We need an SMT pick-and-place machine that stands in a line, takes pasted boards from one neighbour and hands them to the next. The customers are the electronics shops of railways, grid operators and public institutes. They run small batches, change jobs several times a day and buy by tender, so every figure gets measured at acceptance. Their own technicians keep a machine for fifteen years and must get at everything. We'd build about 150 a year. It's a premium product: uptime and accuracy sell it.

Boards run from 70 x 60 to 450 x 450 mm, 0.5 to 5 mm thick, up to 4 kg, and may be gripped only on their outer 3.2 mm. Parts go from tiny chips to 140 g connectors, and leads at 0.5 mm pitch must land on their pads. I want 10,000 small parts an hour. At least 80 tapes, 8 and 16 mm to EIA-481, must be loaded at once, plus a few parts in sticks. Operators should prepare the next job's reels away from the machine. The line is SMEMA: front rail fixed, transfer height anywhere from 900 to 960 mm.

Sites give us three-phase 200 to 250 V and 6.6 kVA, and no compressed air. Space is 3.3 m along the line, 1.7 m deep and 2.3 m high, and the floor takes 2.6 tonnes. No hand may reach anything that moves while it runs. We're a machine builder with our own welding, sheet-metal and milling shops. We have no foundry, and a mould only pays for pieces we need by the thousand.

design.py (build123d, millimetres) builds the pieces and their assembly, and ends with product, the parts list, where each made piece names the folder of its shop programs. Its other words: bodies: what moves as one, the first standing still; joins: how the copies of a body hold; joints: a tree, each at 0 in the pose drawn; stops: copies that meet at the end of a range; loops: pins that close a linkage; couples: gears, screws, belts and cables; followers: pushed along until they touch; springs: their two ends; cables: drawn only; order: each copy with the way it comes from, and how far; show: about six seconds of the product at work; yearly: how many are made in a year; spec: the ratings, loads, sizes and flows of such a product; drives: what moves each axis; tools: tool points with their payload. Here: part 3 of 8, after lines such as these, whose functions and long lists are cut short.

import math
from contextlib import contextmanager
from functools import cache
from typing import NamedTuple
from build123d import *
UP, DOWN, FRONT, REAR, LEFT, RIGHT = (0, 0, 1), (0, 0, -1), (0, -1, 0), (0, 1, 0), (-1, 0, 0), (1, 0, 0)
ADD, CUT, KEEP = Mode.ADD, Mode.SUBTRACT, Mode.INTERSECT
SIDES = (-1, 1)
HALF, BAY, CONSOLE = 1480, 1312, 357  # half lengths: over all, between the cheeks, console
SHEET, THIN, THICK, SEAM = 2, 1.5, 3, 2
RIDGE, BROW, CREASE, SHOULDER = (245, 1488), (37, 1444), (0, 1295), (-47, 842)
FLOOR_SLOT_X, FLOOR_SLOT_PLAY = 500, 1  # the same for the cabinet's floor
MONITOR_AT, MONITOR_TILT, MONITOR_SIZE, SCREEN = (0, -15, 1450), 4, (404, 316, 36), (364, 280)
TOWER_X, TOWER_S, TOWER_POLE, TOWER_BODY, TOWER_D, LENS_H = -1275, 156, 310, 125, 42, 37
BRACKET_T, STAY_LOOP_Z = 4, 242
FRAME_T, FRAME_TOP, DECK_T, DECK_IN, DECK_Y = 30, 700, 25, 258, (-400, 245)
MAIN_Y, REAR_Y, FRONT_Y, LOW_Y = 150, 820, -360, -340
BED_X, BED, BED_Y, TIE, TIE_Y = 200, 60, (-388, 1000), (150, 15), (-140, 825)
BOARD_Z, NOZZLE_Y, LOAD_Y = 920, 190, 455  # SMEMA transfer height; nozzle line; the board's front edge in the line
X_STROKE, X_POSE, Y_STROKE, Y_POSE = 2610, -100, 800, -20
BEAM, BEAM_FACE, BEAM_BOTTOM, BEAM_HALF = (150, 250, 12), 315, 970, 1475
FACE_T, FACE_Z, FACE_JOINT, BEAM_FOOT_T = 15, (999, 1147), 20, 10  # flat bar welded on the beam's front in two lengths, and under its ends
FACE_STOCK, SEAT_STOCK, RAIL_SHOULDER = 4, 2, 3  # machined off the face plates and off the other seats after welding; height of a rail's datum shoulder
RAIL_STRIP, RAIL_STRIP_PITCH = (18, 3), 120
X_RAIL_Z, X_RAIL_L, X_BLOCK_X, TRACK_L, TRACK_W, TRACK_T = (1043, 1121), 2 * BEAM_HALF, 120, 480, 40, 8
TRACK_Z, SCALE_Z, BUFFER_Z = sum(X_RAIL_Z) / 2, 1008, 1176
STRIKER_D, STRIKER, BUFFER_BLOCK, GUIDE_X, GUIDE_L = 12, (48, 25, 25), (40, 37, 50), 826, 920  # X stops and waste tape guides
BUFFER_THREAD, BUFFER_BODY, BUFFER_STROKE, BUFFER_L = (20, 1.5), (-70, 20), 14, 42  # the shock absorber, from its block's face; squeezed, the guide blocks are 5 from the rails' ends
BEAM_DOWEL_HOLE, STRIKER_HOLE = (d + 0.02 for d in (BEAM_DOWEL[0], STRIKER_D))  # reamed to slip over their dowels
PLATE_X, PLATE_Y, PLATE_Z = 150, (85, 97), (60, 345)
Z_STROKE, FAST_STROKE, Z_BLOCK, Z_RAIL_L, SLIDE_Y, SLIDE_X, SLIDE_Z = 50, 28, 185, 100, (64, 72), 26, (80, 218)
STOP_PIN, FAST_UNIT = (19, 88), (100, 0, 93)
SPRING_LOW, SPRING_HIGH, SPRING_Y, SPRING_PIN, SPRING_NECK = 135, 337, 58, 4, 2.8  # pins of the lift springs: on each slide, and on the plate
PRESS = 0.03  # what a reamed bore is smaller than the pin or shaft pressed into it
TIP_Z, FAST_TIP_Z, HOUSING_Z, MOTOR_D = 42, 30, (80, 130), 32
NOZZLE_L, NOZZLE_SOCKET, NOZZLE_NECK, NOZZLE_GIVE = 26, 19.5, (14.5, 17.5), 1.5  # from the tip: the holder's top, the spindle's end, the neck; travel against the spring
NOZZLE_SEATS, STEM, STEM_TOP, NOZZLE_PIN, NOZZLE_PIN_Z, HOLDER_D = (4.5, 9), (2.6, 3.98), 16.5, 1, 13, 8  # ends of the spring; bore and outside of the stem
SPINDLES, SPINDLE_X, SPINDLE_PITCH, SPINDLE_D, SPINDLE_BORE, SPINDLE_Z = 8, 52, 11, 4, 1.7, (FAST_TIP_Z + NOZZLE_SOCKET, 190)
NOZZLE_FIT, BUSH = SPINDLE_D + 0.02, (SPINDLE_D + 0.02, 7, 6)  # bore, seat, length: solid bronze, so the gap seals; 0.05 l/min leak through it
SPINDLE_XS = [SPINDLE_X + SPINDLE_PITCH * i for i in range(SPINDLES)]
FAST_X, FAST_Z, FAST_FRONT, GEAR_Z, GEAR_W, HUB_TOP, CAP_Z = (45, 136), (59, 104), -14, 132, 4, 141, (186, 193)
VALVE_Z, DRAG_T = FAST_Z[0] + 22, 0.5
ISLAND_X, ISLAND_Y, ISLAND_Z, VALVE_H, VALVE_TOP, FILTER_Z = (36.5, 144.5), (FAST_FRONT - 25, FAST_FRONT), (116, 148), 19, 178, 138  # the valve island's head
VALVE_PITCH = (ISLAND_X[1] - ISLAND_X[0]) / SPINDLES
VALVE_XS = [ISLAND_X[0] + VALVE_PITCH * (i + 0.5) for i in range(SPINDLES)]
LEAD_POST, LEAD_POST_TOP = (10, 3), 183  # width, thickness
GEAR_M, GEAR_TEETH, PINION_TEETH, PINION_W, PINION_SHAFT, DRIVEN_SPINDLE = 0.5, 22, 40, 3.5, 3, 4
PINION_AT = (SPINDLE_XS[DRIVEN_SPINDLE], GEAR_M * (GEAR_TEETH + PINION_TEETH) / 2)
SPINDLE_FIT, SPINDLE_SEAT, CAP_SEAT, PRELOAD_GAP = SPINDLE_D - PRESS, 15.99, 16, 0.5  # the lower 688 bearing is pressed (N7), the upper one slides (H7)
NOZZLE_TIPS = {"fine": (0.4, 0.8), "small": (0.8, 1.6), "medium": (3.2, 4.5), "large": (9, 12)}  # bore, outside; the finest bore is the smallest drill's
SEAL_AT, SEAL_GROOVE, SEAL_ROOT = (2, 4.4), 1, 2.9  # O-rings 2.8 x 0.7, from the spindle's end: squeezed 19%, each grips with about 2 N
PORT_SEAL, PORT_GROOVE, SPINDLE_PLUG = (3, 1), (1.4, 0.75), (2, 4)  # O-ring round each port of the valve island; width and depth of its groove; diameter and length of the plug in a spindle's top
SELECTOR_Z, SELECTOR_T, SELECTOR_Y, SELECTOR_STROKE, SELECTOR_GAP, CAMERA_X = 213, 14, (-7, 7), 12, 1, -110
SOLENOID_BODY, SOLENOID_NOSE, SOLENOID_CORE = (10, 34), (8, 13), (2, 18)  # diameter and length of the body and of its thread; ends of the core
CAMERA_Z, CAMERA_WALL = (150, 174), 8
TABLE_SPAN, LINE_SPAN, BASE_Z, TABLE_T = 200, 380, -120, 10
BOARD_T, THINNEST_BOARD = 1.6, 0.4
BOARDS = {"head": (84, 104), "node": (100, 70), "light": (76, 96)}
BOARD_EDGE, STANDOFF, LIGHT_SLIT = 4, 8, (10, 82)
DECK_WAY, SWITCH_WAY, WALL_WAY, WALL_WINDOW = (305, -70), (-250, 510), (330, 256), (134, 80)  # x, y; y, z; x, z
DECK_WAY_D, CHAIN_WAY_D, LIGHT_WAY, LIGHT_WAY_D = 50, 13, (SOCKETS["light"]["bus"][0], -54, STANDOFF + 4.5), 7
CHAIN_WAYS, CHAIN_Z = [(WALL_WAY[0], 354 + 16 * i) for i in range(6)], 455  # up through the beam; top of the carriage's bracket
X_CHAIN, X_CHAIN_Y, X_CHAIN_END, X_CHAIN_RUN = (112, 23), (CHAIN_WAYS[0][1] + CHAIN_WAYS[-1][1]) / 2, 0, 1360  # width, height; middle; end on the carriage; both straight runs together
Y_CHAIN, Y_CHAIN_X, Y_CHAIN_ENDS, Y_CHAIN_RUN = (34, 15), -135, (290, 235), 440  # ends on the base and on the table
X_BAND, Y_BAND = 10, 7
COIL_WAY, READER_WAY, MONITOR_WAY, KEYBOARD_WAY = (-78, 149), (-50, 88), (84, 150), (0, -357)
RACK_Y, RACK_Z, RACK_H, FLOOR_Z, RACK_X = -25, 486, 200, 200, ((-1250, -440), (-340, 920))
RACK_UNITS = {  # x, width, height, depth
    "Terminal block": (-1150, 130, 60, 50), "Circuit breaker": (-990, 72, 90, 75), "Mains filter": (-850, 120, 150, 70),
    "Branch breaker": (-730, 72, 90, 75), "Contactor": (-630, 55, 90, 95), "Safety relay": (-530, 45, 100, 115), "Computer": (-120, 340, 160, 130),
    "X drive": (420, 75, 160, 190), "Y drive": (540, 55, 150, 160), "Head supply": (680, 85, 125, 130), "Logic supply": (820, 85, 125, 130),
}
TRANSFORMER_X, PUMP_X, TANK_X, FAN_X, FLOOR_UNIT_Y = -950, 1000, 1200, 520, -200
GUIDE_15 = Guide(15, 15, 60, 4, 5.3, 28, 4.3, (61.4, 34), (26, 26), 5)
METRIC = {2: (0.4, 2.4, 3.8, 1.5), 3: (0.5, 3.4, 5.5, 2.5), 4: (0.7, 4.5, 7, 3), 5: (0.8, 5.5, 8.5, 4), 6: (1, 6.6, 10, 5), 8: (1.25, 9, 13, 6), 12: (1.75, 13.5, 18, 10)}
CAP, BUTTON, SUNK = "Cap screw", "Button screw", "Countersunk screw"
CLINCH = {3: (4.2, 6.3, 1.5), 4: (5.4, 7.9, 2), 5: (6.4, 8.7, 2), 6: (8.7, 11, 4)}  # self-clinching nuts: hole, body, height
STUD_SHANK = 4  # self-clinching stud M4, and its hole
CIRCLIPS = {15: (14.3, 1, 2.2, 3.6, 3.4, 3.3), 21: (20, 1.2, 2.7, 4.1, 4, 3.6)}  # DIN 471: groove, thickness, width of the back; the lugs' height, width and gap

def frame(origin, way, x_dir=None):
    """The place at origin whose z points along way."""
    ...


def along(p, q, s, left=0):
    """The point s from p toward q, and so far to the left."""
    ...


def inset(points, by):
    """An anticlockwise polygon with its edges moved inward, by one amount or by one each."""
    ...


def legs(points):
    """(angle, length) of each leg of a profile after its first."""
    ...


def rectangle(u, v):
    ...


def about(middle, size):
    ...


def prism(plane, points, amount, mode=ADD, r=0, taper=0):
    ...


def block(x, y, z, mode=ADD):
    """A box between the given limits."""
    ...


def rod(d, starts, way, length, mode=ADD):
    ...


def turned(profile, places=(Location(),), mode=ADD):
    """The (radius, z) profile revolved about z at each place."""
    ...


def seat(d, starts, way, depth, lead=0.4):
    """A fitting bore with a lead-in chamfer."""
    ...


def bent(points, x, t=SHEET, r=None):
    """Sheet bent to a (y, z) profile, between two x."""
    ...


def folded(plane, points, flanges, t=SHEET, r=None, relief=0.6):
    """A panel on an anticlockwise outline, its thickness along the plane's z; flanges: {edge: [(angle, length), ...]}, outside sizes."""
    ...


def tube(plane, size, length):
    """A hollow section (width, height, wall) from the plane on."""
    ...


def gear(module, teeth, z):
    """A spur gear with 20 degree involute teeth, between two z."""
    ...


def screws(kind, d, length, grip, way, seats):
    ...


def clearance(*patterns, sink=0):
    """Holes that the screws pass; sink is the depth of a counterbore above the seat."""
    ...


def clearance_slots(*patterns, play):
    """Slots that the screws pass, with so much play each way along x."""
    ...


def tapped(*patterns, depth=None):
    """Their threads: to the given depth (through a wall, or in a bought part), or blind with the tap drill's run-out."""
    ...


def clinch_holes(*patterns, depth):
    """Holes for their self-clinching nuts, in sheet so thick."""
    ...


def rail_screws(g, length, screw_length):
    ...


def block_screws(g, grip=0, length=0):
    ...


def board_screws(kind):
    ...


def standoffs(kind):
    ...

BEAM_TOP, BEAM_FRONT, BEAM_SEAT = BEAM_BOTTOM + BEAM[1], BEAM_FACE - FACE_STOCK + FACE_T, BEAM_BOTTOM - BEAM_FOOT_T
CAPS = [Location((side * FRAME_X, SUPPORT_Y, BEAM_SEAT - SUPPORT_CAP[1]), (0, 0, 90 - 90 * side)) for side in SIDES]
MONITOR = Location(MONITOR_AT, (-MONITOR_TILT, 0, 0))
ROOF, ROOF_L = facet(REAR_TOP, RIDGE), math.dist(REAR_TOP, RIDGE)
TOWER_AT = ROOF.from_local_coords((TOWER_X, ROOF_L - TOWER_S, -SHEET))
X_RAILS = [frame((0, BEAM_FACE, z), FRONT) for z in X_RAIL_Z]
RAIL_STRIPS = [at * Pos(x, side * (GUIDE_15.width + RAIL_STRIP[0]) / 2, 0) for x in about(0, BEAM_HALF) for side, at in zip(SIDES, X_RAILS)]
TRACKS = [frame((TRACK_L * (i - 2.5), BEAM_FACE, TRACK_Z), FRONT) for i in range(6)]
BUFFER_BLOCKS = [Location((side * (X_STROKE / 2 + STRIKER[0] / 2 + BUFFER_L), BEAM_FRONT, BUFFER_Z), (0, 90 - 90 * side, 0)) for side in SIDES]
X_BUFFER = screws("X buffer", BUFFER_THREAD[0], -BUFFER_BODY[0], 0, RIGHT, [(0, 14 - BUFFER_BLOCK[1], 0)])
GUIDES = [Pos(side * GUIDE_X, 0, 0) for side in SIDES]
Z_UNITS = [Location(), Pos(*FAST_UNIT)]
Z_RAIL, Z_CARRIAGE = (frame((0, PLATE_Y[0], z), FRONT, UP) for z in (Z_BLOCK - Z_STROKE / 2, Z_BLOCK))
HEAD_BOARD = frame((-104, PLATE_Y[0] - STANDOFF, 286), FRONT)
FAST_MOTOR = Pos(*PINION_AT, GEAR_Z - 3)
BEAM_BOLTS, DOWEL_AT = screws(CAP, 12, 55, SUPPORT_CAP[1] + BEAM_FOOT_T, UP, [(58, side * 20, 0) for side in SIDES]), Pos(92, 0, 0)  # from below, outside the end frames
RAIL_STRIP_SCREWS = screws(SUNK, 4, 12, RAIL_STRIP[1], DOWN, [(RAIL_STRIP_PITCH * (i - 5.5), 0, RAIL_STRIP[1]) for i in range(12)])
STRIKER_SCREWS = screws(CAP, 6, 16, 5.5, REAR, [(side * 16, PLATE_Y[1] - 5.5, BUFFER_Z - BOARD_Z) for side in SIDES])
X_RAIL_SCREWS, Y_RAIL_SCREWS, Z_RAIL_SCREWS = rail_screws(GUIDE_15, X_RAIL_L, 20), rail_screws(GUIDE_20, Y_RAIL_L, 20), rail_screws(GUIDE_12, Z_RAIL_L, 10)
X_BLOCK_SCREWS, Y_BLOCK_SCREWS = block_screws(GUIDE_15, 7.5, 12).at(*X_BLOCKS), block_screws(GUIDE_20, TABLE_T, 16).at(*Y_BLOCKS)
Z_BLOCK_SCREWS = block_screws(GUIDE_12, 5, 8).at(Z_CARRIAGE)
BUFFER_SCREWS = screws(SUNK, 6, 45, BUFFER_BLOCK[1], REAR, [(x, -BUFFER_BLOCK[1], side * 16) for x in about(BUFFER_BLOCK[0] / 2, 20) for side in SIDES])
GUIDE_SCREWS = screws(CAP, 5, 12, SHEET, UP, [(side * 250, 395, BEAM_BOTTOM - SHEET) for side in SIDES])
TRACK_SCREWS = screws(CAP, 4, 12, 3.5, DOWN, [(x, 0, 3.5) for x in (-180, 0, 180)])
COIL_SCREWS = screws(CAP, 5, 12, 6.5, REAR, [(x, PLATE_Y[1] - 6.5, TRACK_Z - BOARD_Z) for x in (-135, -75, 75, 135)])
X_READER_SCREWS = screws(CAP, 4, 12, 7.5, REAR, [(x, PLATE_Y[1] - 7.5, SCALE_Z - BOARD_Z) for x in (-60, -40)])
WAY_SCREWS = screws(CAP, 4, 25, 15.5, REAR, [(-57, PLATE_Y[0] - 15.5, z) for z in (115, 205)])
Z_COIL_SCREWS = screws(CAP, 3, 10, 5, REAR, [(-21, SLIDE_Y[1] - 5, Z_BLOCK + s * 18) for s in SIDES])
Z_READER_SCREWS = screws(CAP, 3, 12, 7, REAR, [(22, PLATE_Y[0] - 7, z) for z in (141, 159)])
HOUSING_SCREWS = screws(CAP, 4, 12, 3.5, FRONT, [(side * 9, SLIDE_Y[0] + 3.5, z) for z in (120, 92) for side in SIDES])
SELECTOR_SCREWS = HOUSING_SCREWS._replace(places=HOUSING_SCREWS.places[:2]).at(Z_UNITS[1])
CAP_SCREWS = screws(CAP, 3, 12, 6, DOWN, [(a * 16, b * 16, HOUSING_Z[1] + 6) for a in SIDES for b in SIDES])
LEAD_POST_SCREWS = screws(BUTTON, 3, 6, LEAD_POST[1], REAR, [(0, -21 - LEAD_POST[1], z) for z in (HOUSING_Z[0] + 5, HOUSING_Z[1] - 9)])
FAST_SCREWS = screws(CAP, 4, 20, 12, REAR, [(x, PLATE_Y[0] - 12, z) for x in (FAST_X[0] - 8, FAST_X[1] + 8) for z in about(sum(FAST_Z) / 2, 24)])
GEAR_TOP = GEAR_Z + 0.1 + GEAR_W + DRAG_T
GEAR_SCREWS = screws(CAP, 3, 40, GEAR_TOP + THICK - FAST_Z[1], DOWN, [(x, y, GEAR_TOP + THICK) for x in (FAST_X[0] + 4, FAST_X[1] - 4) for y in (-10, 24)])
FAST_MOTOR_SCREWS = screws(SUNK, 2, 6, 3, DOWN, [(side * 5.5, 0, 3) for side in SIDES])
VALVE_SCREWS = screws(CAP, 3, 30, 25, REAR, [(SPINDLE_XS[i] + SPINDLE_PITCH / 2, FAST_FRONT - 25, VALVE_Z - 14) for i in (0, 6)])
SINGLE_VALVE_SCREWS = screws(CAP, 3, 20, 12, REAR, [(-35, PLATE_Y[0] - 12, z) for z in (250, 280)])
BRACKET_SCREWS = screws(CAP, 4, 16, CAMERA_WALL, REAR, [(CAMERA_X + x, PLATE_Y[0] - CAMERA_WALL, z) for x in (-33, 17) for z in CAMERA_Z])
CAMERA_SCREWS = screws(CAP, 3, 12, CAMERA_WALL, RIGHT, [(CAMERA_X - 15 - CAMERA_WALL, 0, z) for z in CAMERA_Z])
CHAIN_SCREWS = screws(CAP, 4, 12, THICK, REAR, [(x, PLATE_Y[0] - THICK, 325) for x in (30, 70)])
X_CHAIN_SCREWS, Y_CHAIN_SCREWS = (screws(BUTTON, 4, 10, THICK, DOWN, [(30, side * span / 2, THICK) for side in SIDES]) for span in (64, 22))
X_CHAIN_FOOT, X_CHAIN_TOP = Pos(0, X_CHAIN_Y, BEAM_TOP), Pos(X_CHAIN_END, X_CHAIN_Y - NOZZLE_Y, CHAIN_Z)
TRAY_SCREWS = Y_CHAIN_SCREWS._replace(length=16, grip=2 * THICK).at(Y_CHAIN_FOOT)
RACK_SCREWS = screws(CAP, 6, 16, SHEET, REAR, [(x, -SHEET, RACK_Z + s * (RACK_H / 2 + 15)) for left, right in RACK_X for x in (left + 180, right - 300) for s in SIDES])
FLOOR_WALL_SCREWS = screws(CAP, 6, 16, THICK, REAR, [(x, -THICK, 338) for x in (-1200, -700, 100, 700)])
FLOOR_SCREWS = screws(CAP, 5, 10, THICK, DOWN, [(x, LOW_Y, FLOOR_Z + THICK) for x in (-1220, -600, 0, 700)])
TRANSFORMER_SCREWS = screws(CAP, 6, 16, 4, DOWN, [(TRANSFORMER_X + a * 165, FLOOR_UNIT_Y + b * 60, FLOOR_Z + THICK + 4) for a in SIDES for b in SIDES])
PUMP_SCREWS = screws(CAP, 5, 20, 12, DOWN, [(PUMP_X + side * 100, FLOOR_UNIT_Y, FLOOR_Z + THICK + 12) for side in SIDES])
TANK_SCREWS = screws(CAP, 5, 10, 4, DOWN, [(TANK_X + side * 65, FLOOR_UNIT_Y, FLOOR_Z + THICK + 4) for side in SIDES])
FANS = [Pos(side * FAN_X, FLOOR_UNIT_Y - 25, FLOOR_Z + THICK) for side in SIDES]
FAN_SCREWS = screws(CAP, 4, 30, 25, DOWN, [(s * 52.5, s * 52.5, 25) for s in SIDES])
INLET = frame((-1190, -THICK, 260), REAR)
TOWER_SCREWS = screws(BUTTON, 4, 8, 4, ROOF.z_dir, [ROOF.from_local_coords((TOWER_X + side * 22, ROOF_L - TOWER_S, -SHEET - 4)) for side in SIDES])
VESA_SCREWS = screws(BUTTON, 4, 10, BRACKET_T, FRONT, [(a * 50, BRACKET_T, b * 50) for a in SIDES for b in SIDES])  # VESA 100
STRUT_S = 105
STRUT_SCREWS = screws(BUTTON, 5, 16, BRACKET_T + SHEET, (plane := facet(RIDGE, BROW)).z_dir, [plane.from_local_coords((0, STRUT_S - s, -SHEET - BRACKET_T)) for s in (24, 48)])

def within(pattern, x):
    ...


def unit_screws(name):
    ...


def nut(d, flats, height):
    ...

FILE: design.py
@cache
def make_monitor():
    """Its origin is the middle of its back."""
    width, height, depth = MONITOR_SIZE
    with BuildPart() as monitor:
        prism(Plane.XZ.offset(14), rectangle(about(0, width), about(0, height)), depth - 14, r=9)
        prism(Plane.XZ, rectangle(about(0, width - 90), about(0, height - 70)), 14, r=20)
        prism(Plane.XZ.offset(depth - 4), rectangle(about(0, SCREEN[0]), about(0, SCREEN[1])), 4, CUT)
        block((-120, -10), (-depth + 4, -16), (-height / 2 - 6, -height / 2))
        rod(7, [((width + SCREEN[0]) / 4, -depth, 12 + 18 * i - height / 2) for i in range(5)], FRONT, 0.8)  # its keys
        tapped(VESA_SCREWS, depth=9)
    return monitor.part


@cache
def make_screen():
    with BuildPart() as screen:
        prism(Plane.XZ.offset(MONITOR_SIZE[2] - 4), rectangle(about(0, SCREEN[0] - 3), about(0, SCREEN[1] - 3)), 2)
    return screen.part


@cache
def make_monitor_bracket():
    spot = lambda z: tuple((MONITOR * Pos(0, 0, z)).position)[1:]
    foot = [along(RIDGE, BROW, s, -SHEET) for s in (STRUT_S, STRUT_S - 60)]
    points = [(-62, -62), (62, -62), (62, 62), (34, 62), (34, 80), (-34, 80), (-34, 62), (-62, 62)]
    chain = [(-a, s) for a, s in legs([spot(0), spot(80), along(foot[0], foot[1], 0, BRACKET_T), along(foot[1], foot[0], 0, -BRACKET_T)])]
    with BuildPart() as bracket:
        folded(Plane(MONITOR * frame((0, 0, 0), REAR, LEFT)), points, {4: chain}, BRACKET_T)
        clearance(VESA_SCREWS.at(MONITOR), STRUT_SCREWS)
    return bracket.part


@cache
def make_tower_pole():
    with BuildPart() as pole:
        rod(58, [TOWER_AT], -ROOF.z_dir, 4)
        with Locations(TOWER_AT):
            turned([(0, 2), (13, 2), (13, 22), (8.5, 26), (8.5, TOWER_POLE - 14), (TOWER_D / 2, TOWER_POLE), (TOWER_D / 2, TOWER_POLE + TOWER_BODY), (0, TOWER_POLE + TOWER_BODY)])
        clearance(TOWER_SCREWS)
    return pole.part


@cache
def make_tower_lens():
    with BuildPart() as lens:
        turned([(0, 0), (TOWER_D / 2, 0), (TOWER_D / 2, LENS_H - 2), (TOWER_D / 2 - 1.5, LENS_H), (0, LENS_H)])
    return lens.part


# ---------------------------------------------------------------- electrics

@cache
def make_cabinet_floor():
    with BuildPart() as floor:
        bent([(LOW_Y - 20, FLOOR_Z), (0, FLOOR_Z), (0, 352)], about(0, 2 * BAY - 30), THICK)
        clearance(*[within(p, (-FLOOR_SLOT_X, FLOOR_SLOT_X)) for p in (FLOOR_SCREWS, FLOOR_WALL_SCREWS)])
        for end in ((-BAY, -FLOOR_SLOT_X), (FLOOR_SLOT_X, BAY)):
            clearance_slots(*[within(p, end) for p in (FLOOR_SCREWS, FLOOR_WALL_SCREWS)], play=FLOOR_SLOT_PLAY)
        clinch_holes(TRANSFORMER_SCREWS, PUMP_SCREWS, TANK_SCREWS, FAN_SCREWS.at(*FANS), depth=THICK)
        for fan in FANS:
            with BuildSketch(Plane(fan)):
                with GridLocations(12, 1, 7, 1):
                    SlotOverall(84, 8, rotation=90)
            extrude(amount=-THICK, mode=CUT)
        rod(25.4, [INLET.position], REAR, THICK, CUT)
        for side in SIDES:
            prism(Plane.XZ, rectangle(about(side * WALL_WAY[0], WALL_WINDOW[0]), about(WALL_WAY[1], WALL_WINDOW[1])), THICK, CUT, r=12)
    return floor.part


def rack_screws(x):
    return [unit_screws(name) for name, unit in RACK_UNITS.items() if x[0] < unit[0] < x[1]]


def rack(x):
    low, high = about(RACK_Z, RACK_H)
    with BuildPart() as panel:
        bent([(-SHEET, high + 26), (-SHEET, high), (RACK_Y, high), (RACK_Y, low), (-SHEET, low), (-SHEET, low - 26)], x)
        clearance(within(RACK_SCREWS, x))
        clinch_holes(*rack_screws(x), depth=SHEET)
    return panel.part


@cache
def make_power_rack():
    return rack(RACK_X[0])


@cache
def make_drive_rack():
    return rack(RACK_X[1])


@cache
def make_rack_unit(name):
    """A cased unit with a fixing ear above and below, terminals on its face and slots between them."""
    x, width, height, depth = RACK_UNITS[name]
    with BuildPart() as unit:
        prism(Plane.XZ.offset(-RACK_Y), rectangle(about(x, width), about(RACK_Z, height)), depth - 10, r=3)
        block(about(x, 24), (RACK_Y - 3, RACK_Y), about(RACK_Z, height + 34))
        for side in SIDES:
            block(about(x, width - 14), (RACK_Y - depth, RACK_Y - depth + 10), about(RACK_Z + side * (height / 2 - 14), 16))
        with Locations((x, RACK_Y - depth + 10, RACK_Z)):
            with GridLocations(8, 1, min(int(width // 12), 10), 1):
                Box(3, 4, height / 4, mode=CUT)
        clearance(unit_screws(name))
    return unit.part


@cache
def make_transformer():
    base = FLOOR_Z + THICK
    with BuildPart() as transformer:
        block(about(TRANSFORMER_X, 360), about(FLOOR_UNIT_Y, 150), (base, base + 4))
        block(about(TRANSFORMER_X, 300), about(FLOOR_UNIT_Y, 80), (base, base + 250))
        for x in (-100, 0, 100):
            prism(Plane.XY.offset(base + 55), rectangle(about(TRANSFORMER_X + x, 94), about(FLOOR_UNIT_Y, 140)), 140, r=25)
        clearance(TRANSFORMER_SCREWS)
    return transformer.part


@cache
def make_vacuum_pump():
    base = FLOOR_Z + THICK
    with BuildPart() as pump:
        block(about(PUMP_X, 224), about(FLOOR_UNIT_Y, 70), (base, base + 12))
        rod(100, [(PUMP_X - 85, FLOOR_UNIT_Y, base + 60)], RIGHT, 170)
        rod(70, [(PUMP_X + side * 48, FLOOR_UNIT_Y, base + 60) for side in SIDES], UP, 95)
        clearance(PUMP_SCREWS)
    return pump.part


@cache
def make_vacuum_tank():
    base = FLOOR_Z + THICK
    with BuildPart() as tank:
        block(about(TANK_X, 150), about(FLOOR_UNIT_Y, 60), (base, base + 4))
        turned([(0, 4), (50, 4), (50, 200), (35, 220), (20, 220), (20, 270), (0, 270)], [Pos(TANK_X, FLOOR_UNIT_Y, base)])
        clearance(TANK_SCREWS)
    return tank.part


@cache
def make_fan():
    with BuildPart() as fan:
        prism(Plane.XY, rectangle(about(0, 120), about(0, 120)), 25, r=6)
        rod(114, [(0, 0, 0)], UP, 25, CUT)
        rod(42, [(0, 0, 1)], UP, 24)
        with PolarLocations(39, 7):
            with Locations((0, 0, 12)):
                Box(40, 22, 1.5, rotation=(35, 0, 0))
        clearance(FAN_SCREWS)
    return fan.part


@cache
def make_mains_gland():
    with BuildPart() as gland:
        turned([(7.5, -8), (12.5, -8), (12.5, THICK), (16.5, THICK), (16.5, 11), (14, 11), (14, 26), (11, 31), (7.5, 31)])
    return gland.part


@cache
def make_edge_trim():
    opening = rectangle(about(0, WALL_WINDOW[0]), about(0, WALL_WINDOW[1]))
    with BuildPart() as trim:
        prism(Plane.XZ, opening, THICK, r=12)
        prism(Plane.XZ.offset(THICK), inset(opening, -5), 2, r=17)
        prism(Plane.XZ, inset(opening, 2), THICK + 2, CUT, r=10)
    return trim.part


@cache
def make_lug(hole):
    with BuildPart() as lug:
        add(ring(hole, 2 * hole, 1))
        block(about(0, 5), (0.75 * hole, 16), (0, 1))
        rod(5.5, [(0, 12, 2.75)], REAR, 12)
    return lug.part


@cache
def make_clinch_stud():  # without the head, which is pressed flush into the sheet
    with BuildPart() as stud:
        turned([(0, 0), (STUD_SHANK / 2, 0), (STUD_SHANK / 2, 9.5), (1.5, 10), (0, 10)])
    return stud.part


@cache
def make_gland_nut():
    return nut(25, 32, 5)


def bare_board(kind):
    with BuildPart() as board:
        prism(Plane.XY, rectangle(about(0, BOARDS[kind][0]), about(0, BOARDS[kind][1])), BOARD_T)
        rod(3.2, [p.position for p in board_screws(kind).places], DOWN, BOARD_T, CUT)
        if kind == "light":
            prism(Plane.XY, rectangle(about(0, LIGHT_SLIT[0]), about(0, LIGHT_SLIT[1])), BOARD_T, CUT, r=2)
    return board.part


@cache
def make_head_board():
    return bare_board("head")


@cache
def make_conveyor_board():
    return bare_board("node")


@cache
def make_magazine_board():
    return bare_board("node")


@cache
def make_light_board():
    return bare_board("light")


@cache
def hexagon_post(d, flats, height, stud):
    with BuildPart() as post:
        with BuildSketch():
            RegularPolygon(flats / 2, 6, major_radius=False, rotation=30)
        extrude(amount=height)
        rod(d, [(0, 0, 0)], DOWN, stud)
        rod(d, [(0, 0, height)], DOWN, 2 * d, CUT)
    return post.part


# ---------------------------------------------------------------- standard parts

@cache
def make_screw(kind, d, length):
    _, _, head, key = METRIC[d]
    tip = [(0, -length), (0.39 * d, -length), (d / 2, 0.12 * d - length)]
    crown, top = {
        CAP: ([(d / 2, 0), (head / 2, 0), (head / 2, 0.9 * d), (0.45 * head, d)], d),
        BUTTON: ([(d / 2, 0), (0.95 * d, 0), (0.95 * d, 0.08 * d), (0.75 * d, 0.36 * d), (0.42 * d, 0.55 * d)], 0.55 * d),
        SUNK: ([(d / 2, -0.62 * d), (1.12 * d, 0)], 0),
    }[kind]
    with BuildPart() as screw:
        turned([*tip, *crown, (0, top)])
        with BuildSketch(Plane.XY.offset(top)):
            RegularPolygon((key if kind == CAP else 0.63 * d) / 2, 6, major_radius=False)
        extrude(amount=-0.4 * d, mode=CUT)
    return screw.part


@cache
def make_set_screw(d, length):
    with BuildPart() as screw:
        turned([(0, -length), (0.39 * d, -length), (d / 2, 0.12 * d - length), (d / 2, 0), (0, 0)])
        with BuildSketch():
            RegularPolygon(d / 4, 6, major_radius=False)
        extrude(amount=-d / 2, mode=CUT)
    return screw.part


@cache
def make_clinch_nut(d):
    hole, body, height = CLINCH[d]
    with BuildPart() as insert:
        turned([(d / 2, -0.9), (hole / 2, -0.9), (hole / 2, 0), (body / 2, 0), (body / 2, height), (d / 2, height)])
    return insert.part


@cache
def ring(bore, d, length, flange=0, rim=0):
    """A bush or bearing ring standing on z = 0."""
    with BuildPart() as bush:
        turned([(bore / 2, length), (d / 2, length), (d / 2, 0), *([(flange / 2, 0), (flange / 2, -rim)] if flange else []), (bore / 2, -rim)])
    return bush.part


@cache
def pin(d, length):
    with BuildPart() as dowel:
        Cylinder(d / 2, length, align=(Align.CENTER, Align.CENTER, Align.MIN))
        chamfer(dowel.edges().filter_by(GeomType.CIRCLE), d / 12)
    return dowel.part


@cache
def make_circlip(d):
    """Sprung into its groove; the gap is at -y."""
    groove, t, back, lug, wide, gap = CIRCLIPS[d]
    r, across, eye = groove / 2, (gap + wide) / 2, wide / 2
    with BuildPart() as clip:
        with BuildSketch() as flat:
            with Locations((0, 0.2 * back)):
                Circle(r + 0.8 * back)
            with Locations(*[(side * across, -0.6 * r) for side in SIDES]):
                Rectangle(wide, r + lug, align=(Align.CENTER, Align.MAX))
            Circle(r + lug, mode=KEEP)
            Circle(r, mode=CUT)
            Rectangle(gap, d, align=(Align.CENTER, Align.MAX), mode=CUT)
            fillet(flat.vertices(), 0.15 * back)
            with Locations(*[(side * across, -math.sqrt((r + lug - eye) ** 2 - across**2)) for side in SIDES]):
                Circle(eye / 2, mode=CUT)
        extrude(amount=t)
    return clip.part


def circlip_grooves(d, places):
    groove, t, *_ = CIRCLIPS[d]
    turned(rectangle((groove / 2, d), (0, t + 0.1)), places, CUT)


def rail_section(g, length, play, mode):
    w, n, h = g.width / 2 + play, 0.37 * g.width + play, g.height
    half = [(w, 0), (w, 0.45 * h), (n, 0.58 * h), (n, 0.68 * h), (w, 0.8 * h), (w, h + play)]
    prism(Plane.YZ.offset(-length / 2), [*half, *[(-y, z) for y, z in half[::-1]]], length, mode)


@cache
def make_guide_rail(g, length):
    with BuildPart() as rail:
        rail_section(g, length, 0, ADD)
        clearance(rail_screws(g, length, 0), sink=g.sink)
    return rail.part


@cache
def make_guide_block(g):
    length, width = g.block
    with BuildPart() as carriage:
        block(about(0, 0.68 * length), about(0, width), (g.gap, g.top))
        block(about(0, length), about(0, width - 1), (g.gap, g.top - 1))
        rail_section(g, length, 0.05, CUT)
        tapped(block_screws(g), depth=g.deep)
    return carriage.part


# ---------------------------------------------------------------- X axis

FACE_SCREWS = [X_RAIL_SCREWS.at(*X_RAILS), RAIL_STRIP_SCREWS.at(*RAIL_STRIPS), TRACK_SCREWS.at(*TRACKS)]
BEAM_SHOULDERS = [sorted((z - side * GUIDE_15.width / 2, TRACK_Z + side * (TRACK_W / 2 + 2))) for side, z in zip(SIDES, X_RAIL_Z)]


@cache
def make_beam():
    with BuildPart() as beam:
        tube(Plane((-BEAM_HALF, BEAM_FRONT + BEAM[0] / 2, BEAM_BOTTOM + BEAM[1] / 2), x_dir=REAR, z_dir=RIGHT), BEAM, 2 * BEAM_HALF)
        tapped(*FACE_SCREWS, depth=BEAM_FRONT + BEAM[2] - BEAM_FACE)
        tapped(BUFFER_SCREWS.at(*BUFFER_BLOCKS), GUIDE_SCREWS.at(*GUIDES), X_CHAIN_SCREWS.at(X_CHAIN_FOOT), BEAM_BOLTS.at(*CAPS), depth=BEAM[2])
        for z, way in ((BEAM_BOTTOM, UP), (BEAM_TOP, DOWN)):
            rod(CHAIN_WAY_D, [(*p, z) for p in CHAIN_WAYS], way, BEAM[2], CUT)
    return beam.part


def face_plate(x):
    """The seat of rails, magnets and scale, with a datum shoulder for each rail."""
    with BuildPart() as plate:
        block(x, (BEAM_FACE, BEAM_FRONT), FACE_Z)
        for z in BEAM_SHOULDERS:
            block(x, (BEAM_FACE - RAIL_SHOULDER, BEAM_FACE), z)
        tapped(*FACE_SCREWS, depth=BEAM_FRONT - BEAM_FACE)
    return plate.part


@cache
def make_left_face_plate():
    return face_plate((-BEAM_HALF, FACE_JOINT))


@cache
def make_right_face_plate():
    return face_plate((FACE_JOINT, BEAM_HALF))


@cache
def make_rail_strip():
    """Keeps a rail against its shoulder."""
    with BuildPart() as keeper:
        block(about(0, BEAM_HALF - 1), about(0, RAIL_STRIP[0]), (0, RAIL_STRIP[1]))
        clearance(RAIL_STRIP_SCREWS)
    return keeper.part


@cache
def make_magnet_plate():
    with BuildPart() as plate:
        block(about(0, TRACK_L - 0.4), about(0, TRACK_W), (0, TRACK_T))
        with Locations((0, 0, TRACK_T)):
            with GridLocations(12, 1, 39, 1):
                Box(2.4, TRACK_W, 4, mode=CUT)
        clearance(TRACK_SCREWS, sink=TRACK_T)
    return plate.part


@cache
def make_x_coil():
    with BuildPart() as coil:
        block(about(0, 2 * PLATE_X - 4), (PLATE_Y[1], BEAM_FACE - NOZZLE_Y - TRACK_T - 0.5), about(TRACK_Z - BOARD_Z, TRACK_W))
        tapped(COIL_SCREWS, depth=7)
    return coil.part


@cache
def make_x_scale():
    with BuildPart() as scale_tape:
        block(about(0, X_RAIL_L), (BEAM_FACE - 0.5, BEAM_FACE), about(SCALE_Z, 18))
    return scale_tape.part


@cache
def make_x_reader():
    with BuildPart() as reader:
        block((-70, -30), (PLATE_Y[1], BEAM_FACE - NOZZLE_Y - 1.3), about(SCALE_Z - BOARD_Z, 16))
        tapped(X_READER_SCREWS, depth=6)
    return reader.part


@cache
def make_x_buffer():
    """Stops the carriage from full speed, with the motor still pushing. Its rod is drawn fixed"""
    (tail, nose), r = BUFFER_BODY, BUFFER_THREAD[0] / 2
    with BuildPart() as buffer:
        turned([(0, tail), (r - 1, tail), (r, tail + 1), (r, nose), (2.5, nose), (2.5, nose + BUFFER_STROKE), (6, nose + BUFFER_STROKE), (6, BUFFER_L - 1), (5, BUFFER_L), (0, BUFFER_L)])
    return buffer.part


@cache
def make_buffer_block():
    length, depth, height = BUFFER_BLOCK
    with BuildPart() as holder:
        block((0, length), (-depth, 0), about(0, height))
        clearance(BUFFER_SCREWS)
        rod(X_BUFFER.d, [X_BUFFER.places[0].position], RIGHT, length, CUT)
    return holder.part


@cache
def make_striker():
    """The dowel takes the blow in shear, and the screws its moment."""
    with BuildPart() as striker:
        block(about(0, STRIKER[0]), (PLATE_Y[1], PLATE_Y[1] + STRIKER[1]), about(BUFFER_Z - BOARD_Z, STRIKER[2]))
        seat(STRIKER_HOLE, [(0, PLATE_Y[1], BUFFER_Z - BOARD_Z)], REAR, STRIKER[1])
        tapped(STRIKER_SCREWS)
    return striker.part


X_CHAIN_X, X_CHAIN_ZS = (0, X_POSE + X_CHAIN_END), (BEAM_TOP, BOARD_Z + CHAIN_Z + X_CHAIN[1])
Y_CHAIN_Y, Y_CHAIN_ZS = (Y_CHAIN_ENDS[0], Y_POSE + Y_CHAIN_ENDS[1]), (FRAME_TOP + THICK, BOARD_Z + BASE_Z - TABLE_T)


def chain_end(size, band):
    """An energy chain's end bracket, standing on z = 0: a foot, and two cheeks for the links, which leave toward -x."""
    width, height = size
    block((0, 40), about(0, width), (0, THICK))
    for side in SIDES:
        block((0, 20), about(side * (width - band) / 2, band), (0, height))


@cache
def make_x_chain_end():
    with BuildPart() as bracket:
        chain_end(X_CHAIN, X_BAND)
        clearance(X_CHAIN_SCREWS)
    return bracket.part


@cache
def make_y_chain_end():
    with BuildPart() as bracket:
        chain_end(Y_CHAIN, Y_BAND)
        clearance(Y_CHAIN_SCREWS._replace(grip=THICK))
    return bracket.part


@cache
def make_chain_tray():
    with BuildPart() as tray:
        prism(Plane.XY.offset(FRAME_TOP), rectangle(about(Y_CHAIN_X, 44), (Y_CHAIN_ENDS[0] - 42, TIE_Y[1] - TIE[0] / 2 - 2)), THICK, r=4)
        clearance(TRAY_SCREWS)
    return tray.part


# ---------------------------------------------------------------- carriage and heads

def stop_pins():
    """Where the pins stand that end the slides' strokes: a second one shortens the eight-nozzle head's."""
    x, z = STOP_PIN
    return [(x, z), *[(x + FAST_UNIT[0], z + FAST_UNIT[2] + s) for s in (0, Z_STROKE - FAST_STROKE)]]


@cache
def make_carriage_plate():
    t = PLATE_Y[1] - PLATE_Y[0]
    with BuildPart() as plate:
        prism(Plane.XZ.offset(-PLATE_Y[1]), rectangle(about(0, 2 * PLATE_X + 2), PLATE_Z), t, r=5)
        for pattern in (X_BLOCK_SCREWS, COIL_SCREWS, X_READER_SCREWS, STRIKER_SCREWS):
            clearance(pattern, sink=t - pattern.grip)
        tapped(*[p.at(*Z_UNITS) for p in (Z_RAIL_SCREWS.at(Z_RAIL), WAY_SCREWS, Z_READER_SCREWS)], FAST_SCREWS, SINGLE_VALVE_SCREWS, BRACKET_SCREWS, CHAIN_SCREWS, standoffs("head").at(HEAD_BOARD), depth=t)
        seat(6 - PRESS, [(x, PLATE_Y[0], z) for x, z in stop_pins()], REAR, t)
        seat(SPRING_PIN - PRESS, [(unit.position.X, PLATE_Y[0], SPRING_HIGH) for unit in Z_UNITS], REAR, t)
        seat(STRIKER_D - PRESS, [(0, PLATE_Y[0], BUFFER_Z - BOARD_Z)], REAR, t)
        for d, (x, z) in ((10, COIL_WAY), (7, READER_WAY)):
            rod(d, [(x, PLATE_Y[0], z)], REAR, t, CUT)
    return plate.part


@cache
def make_chain_bracket():
    with BuildPart() as bracket:
        bent([(X_CHAIN_Y - NOZZLE_Y + X_CHAIN[0] / 2, CHAIN_Z), (PLATE_Y[0] - THICK, CHAIN_Z), (PLATE_Y[0] - THICK, 312)], (18, 82), THICK)
        clearance(CHAIN_SCREWS)
        clinch_holes(X_CHAIN_SCREWS.at(X_CHAIN_TOP), depth=THICK)
    return bracket.part


@cache
def make_z_slide():
    t = SLIDE_Y[1] - SLIDE_Y[0]
    with BuildPart() as slide:
        prism(Plane.XZ.offset(-SLIDE_Y[1]), rectangle(about(0, 2 * SLIDE_X), SLIDE_Z), t, r=3)
        with BuildSketch(Plane.XZ.offset(-SLIDE_Y[1])):
            with Locations((STOP_PIN[0], STOP_PIN[1] + Z_STROKE / 2)):
                SlotOverall(Z_STROKE + 6, 6.6, rotation=90)
        extrude(amount=t, mode=CUT)
        for pattern in (Z_BLOCK_SCREWS, Z_COIL_SCREWS, HOUSING_SCREWS):
            clearance(pattern, sink=t - pattern.grip)
        seat(SPRING_PIN - PRESS, [(0, SLIDE_Y[0], SPRING_LOW)], REAR, t)
    return slide.part


@cache
def make_z_magnet_way():
    with BuildPart() as way:
        block((-62, -SLIDE_X - 1), (PLATE_Y[0] - 20, PLATE_Y[0]), (105, 215))
        block((-52, -SLIDE_X), (SLIDE_Y[1], SLIDE_Y[1] + 6), (105, 215), CUT)
        clearance(WAY_SCREWS, sink=5)
    return way.part


@cache
def make_z_coil():
    with BuildPart() as coil:
        block((-SLIDE_X, -16), (SLIDE_Y[1], SLIDE_Y[1] + 10), about(Z_BLOCK, 52))
        block((-51, -SLIDE_X), (SLIDE_Y[1] + 0.5, SLIDE_Y[1] + 5.5), about(Z_BLOCK, 52))
        tapped(Z_COIL_SCREWS, depth=6)
    return coil.part


@cache
def make_z_reader():
    with BuildPart() as reader:
        block((16, 28), (SLIDE_Y[1] + 1.3, PLATE_Y[0]), (135, 165))
        clearance(Z_READER_SCREWS, sink=6)
    return reader.part


@cache
def make_z_scale():
    with BuildPart() as scale_tape:
        block((18, 25), (SLIDE_Y[1], SLIDE_Y[1] + 0.5), (145, 208))
    return scale_tape.part


def lift_spring(wire, outer, coils, free, low):
    """Its hooks lie in the necks of a slide's pin, at that height, and of the plate's pin."""
    return dict(wire=wire, outer=outer, active_coils=coils, free_length=free, fitted_length=round(SPRING_HIGH - low + SPRING_NECK + wire, 1), ends="hooks")


# Raised, the lift springs pull with 9.4 N against 7.5 N of head, and with 7.4 N against 5 N of selector bar.
# The first one's hooks see 505 to 810 MPa, a fatigue margin of 1.7. The second and the eight spindle springs (0.8 to 1.9 N each)
# ask 19.2 N of the 20 N motor at the tape and 20.1 N at the stop; eight nozzle springs add 13 N while the tips touch.
Z_SPRING, FAST_Z_SPRING = lift_spring(1, 10.5, 105, 123, SPRING_LOW), lift_spring(0.8, 9, 54, 60, SPRING_LOW + FAST_UNIT[2])
SPINDLE_SPRING = dict(wire=0.35, outer=5.3, active_coils=30, free_length=64, fitted_length=CAP_Z[0] - HUB_TOP, ends="closed")
NOZZLE_SPRING = dict(wire=0.4, outer=5.4, active_coils=3, free_length=6.5, fitted_length=NOZZLE_SEATS[1] - NOZZLE_SEATS[0], ends="closed")  # 1.4 to 2.4 N


def hook_reach(spring):
    """From a pin's axis to the spring's end."""
    return (SPRING_NECK + spring["wire"]) / 2


def coil_spring(spring):
    length = spring["fitted_length"]
    with BuildPart() as coil:
        add(ring(spring["outer"] - 2 * spring["wire"], spring["outer"], length))
        if spring["ends"] == "hooks":
            rod(SPRING_PIN, [(0, -spring["outer"], z) for z in (hook_reach(spring), length - hook_reach(spring))], REAR, 2 * spring["outer"], CUT)
    return coil.part


def make_z_spring():
    return coil_spring(Z_SPRING)


def make_fast_z_spring():
    return coil_spring(FAST_Z_SPRING)


@cache
def spring_pin(length):
    """DIN 1469: the neck keeps the spring's hook."""
    r, neck = SPRING_PIN / 2, SPRING_NECK / 2
    with BuildPart() as anchor:
        turned([(0, 0), (r - 0.4, 0), (r, 0.4), (r, length - 2.5), (neck, length - 2.5), (neck, length - 1.5), (r, length - 1.5), (r, length - 0.3), (r - 0.3, length), (0, length)])
    return anchor.part


def make_spindle_spring():
    return coil_spring(SPINDLE_SPRING)


def make_nozzle_spring():
    return coil_spring(NOZZLE_SPRING)


BEARING_Z, STATOR_Z, ENCODER_Z = (HOUSING_Z[0] + 2, HOUSING_Z[1] - 6), HOUSING_Z[0] + 12, HOUSING_Z[0] + 34


@cache
def bearing_ring(bore, d, width, outer):
    r = (bore + d) / 4 + 0.03 * outer
    race = [(r, 0), (r, 0.3 * width), (r + 0.8, 0.4 * width), (r + 0.8, 0.6 * width), (r, 0.7 * width), (r, width)]
    with BuildPart() as part:
        turned([*race, *[((d if outer else bore) / 2, z) for z in (width, 0)]])
    return part.part

@cache
def make_spindle_housing():
    low, high = HOUSING_Z
    with BuildPart() as housing:
        prism(Plane.XY.offset(low), [(-21, -21, 3), (21, -21, 3), (21, 21, 3), (14, 24, 7), (14, SLIDE_Y[0]), (-14, SLIDE_Y[0]), (-14, 24, 7), (-21, 21, 3)], high - low)
        seat(MOTOR_D, [(0, 0, high)], DOWN, high - STATOR_Z)
        rod(26, [(0, 0, STATOR_Z)], DOWN, 5, CUT)
        rod(SPINDLE_SEAT, [(0, 0, BEARING_Z[0])], UP, 5, CUT)
        rod(13, [(0, 0, low)], UP, 2, CUT)
        rod(4.5, [(0, -21, ENCODER_Z - 1)], REAR, 6, CUT)  # motor and encoder leads
        tapped(CAP_SCREWS, HOUSING_SCREWS, LEAD_POST_SCREWS._replace(places=LEAD_POST_SCREWS.places[:1]))
        tapped(LEAD_POST_SCREWS._replace(places=LEAD_POST_SCREWS.places[1:]), depth=6)
    return housing.part


SEAL_D = 4.1
FITTING = screws("Vacuum fitting", 5, 4, 0, DOWN, [(0, 0, HOUSING_Z[1] + 16)])


@cache
def make_spindle_cap():
    """Holds the upper bearing, and presses on it through the wave washer; its narrow bore is the vacuum's gap seal."""
    with BuildPart() as cap:
        prism(Plane.XY.offset(HOUSING_Z[1]), rectangle((-21, 21), (-21, 21)), 6, r=3)
        rod(MOTOR_D - 0.04, [(0, 0, BEARING_Z[1])], UP, 6)
        rod(16, [(0, 0, HOUSING_Z[1] + 6)], UP, 10)
        seat(CAP_SEAT, [(0, 0, BEARING_Z[1])], UP, 5 + PRELOAD_GAP)
        rod(13, [(0, 0, BEARING_Z[1])], UP, 6.5, CUT)
        rod(SEAL_D, [(0, 0, BEARING_Z[1])], UP, 22, CUT)
        tapped(FITTING)
        clearance(CAP_SCREWS)
    return cap.part


def seal_grooves(end):
    """(root diameter, from, to) of the O-rings' grooves."""
    return [(SEAL_ROOT, *about(end + z, SEAL_GROOVE)) for z in SEAL_AT]


PRECISION_GROOVES, FAST_GROOVES = seal_grooves(TIP_Z + NOZZLE_SOCKET), seal_grooves(SPINDLE_Z[0])
NOZZLE_GROOVES = [(5.6, *NOZZLE_NECK)]


def cut_grooves(grooves):
    for root, *z in grooves:
        turned(rectangle((root / 2, 8), z), mode=CUT)


def grooved(blank, grooves):
    with BuildPart() as body:
        add(blank)
        cut_grooves(grooves)
    return body.part


def spindle_blank():
    low, (a, b), top, neck = TIP_Z + NOZZLE_SOCKET, BEARING_Z, BEARING_Z[1] + 12.5, SEAL_D / 2 - 0.03
    nose = [(1, low), (1.7, low), (2, low + 0.3), (2, low + 6.5)]
    journals = [(3.6, low + 6.5), (4, low + 6.9), (4, a + 5), (4.6, a + 5), (5, a + 5.4), (5, b - 0.4), (4.6, b), (4, b), (4, b + 5), (3.6, b + 5.4)]
    with BuildPart() as spindle:
        turned([*nose, *journals, (neck, b + 5.4), (neck, top - 0.3), (neck - 0.3, top), (1, top)])
    return spindle.part


@cache
def make_precision_spindle():
    return grooved(spindle_blank(), PRECISION_GROOVES)


@cache
def make_nozzle_seal():
    with BuildPart() as seal:
        Torus(1.75, 0.35)
    return seal.part


@cache
def make_port_seal():
    with BuildPart() as seal:
        Torus(sum(PORT_SEAL) / 2, PORT_SEAL[1] / 2)
    return seal.part


@cache
def make_vacuum_fitting():
    with BuildPart() as fitting:
        turned([(1.2, -4), (2.5, -4), (2.5, 0), (5, 0), (5, 14), (4, 16), (2.05, 16), (2.05, 4), (1.2, 4)])
    return fitting.part


def holder_blank():
    """It is pushed over the O-rings until its top meets the spindle's shoulder or collar."""
    low, bore, rim = NOZZLE_SEATS[1], NOZZLE_FIT / 2, HOLDER_D / 2
    with BuildPart() as holder:
        turned([(bore, low), (rim - 0.3, low), (rim, low + 0.3), (rim, NOZZLE_L - 0.3), (rim - 0.3, NOZZLE_L), (bore + 0.4, NOZZLE_L), (bore, NOZZLE_L - 0.4)])
    return holder.part


PIN_HOLE, STEM_SLOT = (NOZZLE_PIN, NOZZLE_PIN_Z), (NOZZLE_PIN + NOZZLE_GIVE, NOZZLE_PIN + 0.04, NOZZLE_PIN_Z - NOZZLE_GIVE / 2)  # diameter, z; length, width, z


def slotted(blank):
    length, width, z = STEM_SLOT
    with BuildPart() as nozzle:
        add(blank)
        with BuildSketch(Plane.XZ), Locations((0, z)):
            SlotOverall(length, width, rotation=90)
        extrude(amount=HOLDER_D, both=True, mode=CUT)
    return nozzle.part


@cache
def make_nozzle_holder():
    blank = grooved(holder_blank(), NOZZLE_GROOVES)
    with BuildPart() as holder:
        add(blank)
        rod(PIN_HOLE[0], [(0, -HOLDER_D, PIN_HOLE[1])], REAR, 2 * HOLDER_D, CUT)
    return holder.part


def nozzle_blank(size):
    """Its stem slides in the holder, whose pin runs in its slot: so it turns with the spindle, and the spring can't push it out.
    At 0.8 bar the large one holds with 5 N, 3.7 times a 140 g part."""
    (bore, tip), (hollow, stem), seat_z = (d / 2 for d in NOZZLE_TIPS[size]), (d / 2 for d in STEM), NOZZLE_SEATS[0]
    outside = [(tip, 0), (tip, seat_z)] if tip > 3 else [(tip, 0), (tip, 1), (max(tip + 0.2, 1.6), 3), (3, 3.6), (3, seat_z)]
    floor = 3.4 if bore < hollow else 2
    with BuildPart() as nozzle:
        turned([*outside, (stem, seat_z), (stem, STEM_TOP - 0.3), (stem - 0.3, STEM_TOP), (hollow, STEM_TOP), (hollow, floor), (bore, floor), (bore, 0)])
    return nozzle.part


@cache
def make_nozzle():
    return slotted(nozzle_blank("small"))


@cache
def make_fine_nozzle():
    return slotted(nozzle_blank("fine"))


@cache
def make_medium_nozzle():
    return slotted(nozzle_blank("medium"))


@cache
def make_large_nozzle():
    return slotted(nozzle_blank("large"))


@cache
def make_spindle_block():
    (left, right), (low, high), ear = FAST_X, FAST_Z, PLATE_Y[0] - 12
    flank = [(right, FAST_FRONT, 2), (right, 34, 2), (right - 2, 38, 6), (right - 2, ear, 5.5), (right + 14, ear, 2), (right + 14, PLATE_Y[0], 0)]
    with BuildPart() as body:
        prism(Plane.XY.offset(low), flank + [(left + right - x, y, r) for x, y, r in flank[::-1]], high - low)
        prism(Plane.XY.offset(low), rectangle((left + 9, right - 9), (6.5, ear + 3)), high - low, CUT, r=6)
        seat(BUSH[1], [(x, 0, high) for x in SPINDLE_XS], DOWN, high - low)
        rod(2.2, [(x, FAST_FRONT, VALVE_Z) for x in SPINDLE_XS], REAR, -FAST_FRONT, CUT)  # vacuum ports
        clearance(FAST_SCREWS)
        tapped(GEAR_SCREWS, VALVE_SCREWS)
    return body.part


@cache
def make_spindle_bush():
    return ring(BUSH[0], BUSH[1] + PRESS, BUSH[2])


@cache
def make_gear_deck():
    (left, right), low = FAST_X, FAST_Z[1]
    with BuildPart() as deck_block:
        prism(Plane.XY.offset(low), rectangle(FAST_X, (FAST_FRONT, 30)), GEAR_TOP - low, r=2)
        block(FAST_X, (-6.5, 6.5), (GEAR_Z, GEAR_TOP), CUT)
        block(about(PINION_AT[0], 24), (0, 30), (GEAR_Z, GEAR_TOP), CUT)
        rod(5.5, [(x, 0, low) for x in SPINDLE_XS], UP, GEAR_Z - low, CUT)
        rod(17, [FAST_MOTOR.position], DOWN, FAST_MOTOR.position.Z - low, CUT)
        rod(4.5, [FAST_MOTOR.position], UP, 3, CUT)
        clearance(GEAR_SCREWS, FAST_MOTOR_SCREWS.at(FAST_MOTOR))
    return deck_block.part


@cache
def make_gear_cover():
    with BuildPart() as cover:
        prism(Plane.XY.offset(GEAR_TOP), rectangle(FAST_X, (FAST_FRONT, 30)), THICK, r=2)
        rod(7, [(x, 0, GEAR_TOP) for x in SPINDLE_XS], UP, THICK, CUT)
        clearance(GEAR_SCREWS)
    return cover.part


FLAT, FLAT_FROM, PORT_D, PORT_Z = 0.4, GEAR_Z - 1, 1.5, FAST_Z[1] - 9
HUB = [(3.47, GEAR_W), (3.47, HUB_TOP - GEAR_Z - 0.4), (3.17, HUB_TOP - GEAR_Z - 0.1)]


@cache
def make_fast_spindle():
    with BuildPart() as spindle:
        with Locations((0, 0, SPINDLE_Z[0])):
            add(ring(SPINDLE_BORE, SPINDLE_D, SPINDLE_Z[1] - SPINDLE_Z[0]))
        cut_grooves(FAST_GROOVES)
        block((-3, 3), (SPINDLE_D / 2 - FLAT, 3), (FLAT_FROM, SPINDLE_Z[1]), CUT)
        rod(PORT_D, [(0, 3, PORT_Z)], FRONT, 6, CUT)
    return spindle.part


def d_section(shaft, flat=FLAT, play=0):
    """A shaft with its flat or, with play, the hole for it."""
    with BuildSketch() as section:
        Circle(shaft / 2 + play)
        with Locations((0, shaft / 2 - flat + play)):
            Rectangle(shaft, shaft, align=(Align.CENTER, Align.MIN), mode=CUT)
    return section.sketch


def gear_bore(shaft):
    return d_section(shaft, play=0.015)


@cache
def make_spindle_gear():
    with BuildPart() as wheel:
        gear(GEAR_M, GEAR_TEETH, (0, GEAR_W))
        turned([(0, GEAR_W), *HUB, (0, HUB[-1][1])])
        extrude(gear_bore(SPINDLE_D), HUB_TOP - GEAR_Z, mode=CUT)
    return wheel.part


@cache
def make_spindle_pinion():
    with BuildPart() as pinion:
        gear(GEAR_M, PINION_TEETH, (0, PINION_W))
        extrude(gear_bore(PINION_SHAFT), PINION_W, mode=CUT)
    return pinion.part


@cache
def make_spindle_collar():
    with BuildPart() as collar:
        turned([(SPINDLE_FIT / 2, 0), (3.7, 0), (4, 0.3), (4, 2.7), (3.7, 3), (SPINDLE_FIT / 2, 3)])
    return collar.part


@cache
def make_spindle_button():
    """Covers the spindle's plug, seats its spring and takes the selector's push; raised, it is 1 clear of the plunger."""
    height, bore, depth = CAP_Z[1] - CAP_Z[0], SPINDLE_FIT / 2, SPINDLE_Z[1] - CAP_Z[0]
    with BuildPart() as button:
        turned([(bore, 0), (3.7, 0), (4, 0.3), (4, height - 0.5), (3.5, height), (0, height), (0, depth), (bore, depth)])
    return button.part


SELECTORS = [Pos(x, 0, SELECTOR_Z + SELECTOR_T / 2) for x in SPINDLE_XS]


@cache
def make_selector_bar():
    (left, right), face = FAST_X, Plane.XY.offset(SELECTOR_Z - SELECTOR_T / 2)
    with BuildPart() as bar:
        prism(face, rectangle((left - 6, right + 6), (SELECTOR_Y[0], SLIDE_Y[0])), SELECTOR_T, r=3)
        prism(face, rectangle((left - 1, right + 1), (SELECTOR_Y[1], SLIDE_Y[0] - 10)), SELECTOR_T, CUT, r=3.5)
        rod(SOLENOID_NOSE[0], [at.position for at in SELECTORS], DOWN, SELECTOR_T, CUT)  # tapped M8
        tapped(SELECTOR_SCREWS, depth=10)
    return bar.part


@cache
def make_selector_coil():
    """Stands upright over its spindle, screwed into the bar by its nose."""
    (d, length), (nose, reach), (low, high) = SOLENOID_BODY, SOLENOID_NOSE, SOLENOID_CORE
    with BuildPart() as coil:
        turned([(1.53, -reach), (nose / 2, -reach), (nose / 2, 0), (d / 2, 0), (d / 2, length), (0, length), (0, high + SELECTOR_STROKE), (2.55, high + SELECTOR_STROKE), (2.55, low), (1.53, low)])
        block(about(0, d), about(0, 1.2), (length - 1.5, length), CUT)
    return coil.part


@cache
def make_selector_plunger():
    tip, (low, high) = CAP_Z[1] + SELECTOR_GAP - SELECTORS[0].position.Z, SOLENOID_CORE
    with BuildPart() as plunger:
        turned([(0, tip), (1.2, tip), (1.5, tip + 0.3), (1.5, low), (2.5, low), (2.5, high), (0, high)])
    return plunger.part


def motor_case(d, length, shaft, pattern, deep):
    """A round gear motor: face on z = 0, body below."""
    with BuildPart() as case:
        turned([(shaft / 2 + 0.03, 0), (d / 2, 0), (d / 2, -0.4 * length), (d / 2 - 0.5, -0.4 * length), (d / 2 - 0.5, -length), (0, -length), (0, -8), (shaft / 2 + 0.03, -8)])
        tapped(pattern, depth=deep)
    return case.part


@cache
def motor_shaft(d, length):
    with BuildPart() as shaft:
        turned([(0, -7.9), (d / 2, -7.9), (d / 2, length - 0.3), (d / 2 - 0.3, length), (0, length)])
    return shaft.part


@cache
def make_fast_motor():
    return motor_case(16, 52, PINION_SHAFT, FAST_MOTOR_SCREWS, 4)


@cache
def make_spindle_motor_shaft():
    with BuildPart() as shaft:
        add(motor_shaft(PINION_SHAFT, 7))
        block((-3, 3), (PINION_SHAFT / 2 - FLAT, 3), (7 - PINION_W, 7), CUT)
    return shaft.part


VALVE_PORTS = [frame((x, FAST_FRONT, VALVE_Z), FRONT) for x in SPINDLE_XS]


@cache
def make_valve_island():
    """The manifold: a port to each spindle's chamber below, and the valves on its head."""
    half = [(FAST_X[1], FAST_Z[0] + 2), (FAST_X[1], ISLAND_Z[0] - 8), (ISLAND_X[1], ISLAND_Z[0]), (ISLAND_X[1], ISLAND_Z[1])]
    with BuildPart() as island:
        prism(Plane.XZ.offset(-FAST_FRONT), half + [(sum(FAST_X) - x, z) for x, z in half[::-1]], ISLAND_Y[1] - ISLAND_Y[0])
        rod(2.2, [(x, FAST_FRONT, VALVE_Z) for x in SPINDLE_XS], FRONT, 12, CUT)
        turned(rectangle((PORT_SEAL[0] / 2, PORT_SEAL[0] / 2 + PORT_GROOVE[0]), (0, PORT_GROOVE[1])), VALVE_PORTS, CUT)
        clearance(VALVE_SCREWS)
    return island.part


@cache
def make_island_valve():
    with BuildPart() as valve:
        prism(Plane.XY.offset(ISLAND_Z[1]), rectangle(about(0, VALVE_PITCH - 0.4), ISLAND_Y), VALVE_H)
    return valve.part


@cache
def make_valve_plug_rail():
    with BuildPart() as rail:
        block((ISLAND_X[0] - 3, ISLAND_X[1] + 3), ISLAND_Y, (ISLAND_Z[1] + VALVE_H, VALVE_TOP))
        chamfer(rail.faces().sort_by(Axis.Z)[-1].edges(), 1.5)
    return rail.part


@cache
def make_vacuum_sensors():
    with BuildPart() as sensors:
        block((ISLAND_X[0] + 2, ISLAND_X[1] - 2), (ISLAND_Y[0] - BOARD_T, ISLAND_Y[0]), (ISLAND_Z[0] + 2, FILTER_Z - 6))
        for x in VALVE_XS:
            block(about(x, 7), (ISLAND_Y[0] - 4, ISLAND_Y[0]), about(ISLAND_Z[0] + 9, 7))
    return sensors.part


@cache
def make_lead_post():
    """Stands on the precision head's front; the motor's lead comes out through it and is tied to its top, so that it flexes above the head."""
    (width, t), face = LEAD_POST, Plane.XZ.offset(21)
    with BuildPart() as post:
        prism(face, rectangle(about(0, width), (HOUSING_Z[0], LEAD_POST_TOP)), t, r=2)
        rod(4.5, [(0, -21, z) for z in (ENCODER_Z - 1, LEAD_POST_TOP - 7)], FRONT, t, CUT)
        clearance(LEAD_POST_SCREWS)
    return post.part


@cache
def make_single_valve():
    with BuildPart() as valve:
        block((-43, -27), (PLATE_Y[0] - 12, PLATE_Y[0]), (242, 300))
        clearance(SINGLE_VALVE_SCREWS)
    return valve.part


@cache
def make_camera_bracket():
    """An angle with a solid gusset: over 2,000 N/mm along the travel, so the camera swings under 0.003 at the rated thrust, at 500 Hz."""
    face, foot = CAMERA_X - 15, PLATE_Y[0] - CAMERA_WALL
    back, (left, right) = face - CAMERA_WALL, (CAMERA_X - 39, CAMERA_X + 23)
    plan = [(back, -12, 1), (face, -12, 1), (face, 22, 10), (right - 14, foot, 6), (right, foot, 1), (right, PLATE_Y[0]), (left, PLATE_Y[0]), (left, foot, 1), (back, foot, 5.5)]
    with BuildPart() as bracket:
        prism(Plane.XY.offset(CAMERA_Z[0] - 6), plan, CAMERA_Z[1] - CAMERA_Z[0] + 12)
        clearance(BRACKET_SCREWS, CAMERA_SCREWS)
    return bracket.part


@cache
def make_fiducial_camera():
    with BuildPart() as camera:
        block(about(CAMERA_X, 30), about(0, 30), (135, 185))
        turned([(0, 72), (10, 72), (22, 60), (26, 60), (26, 76), (12, 80), (12, 135), (0, 135)], [Pos(CAMERA_X, 0, 0)])
        tapped(CAMERA_SCREWS, depth=6)
    return camera.part
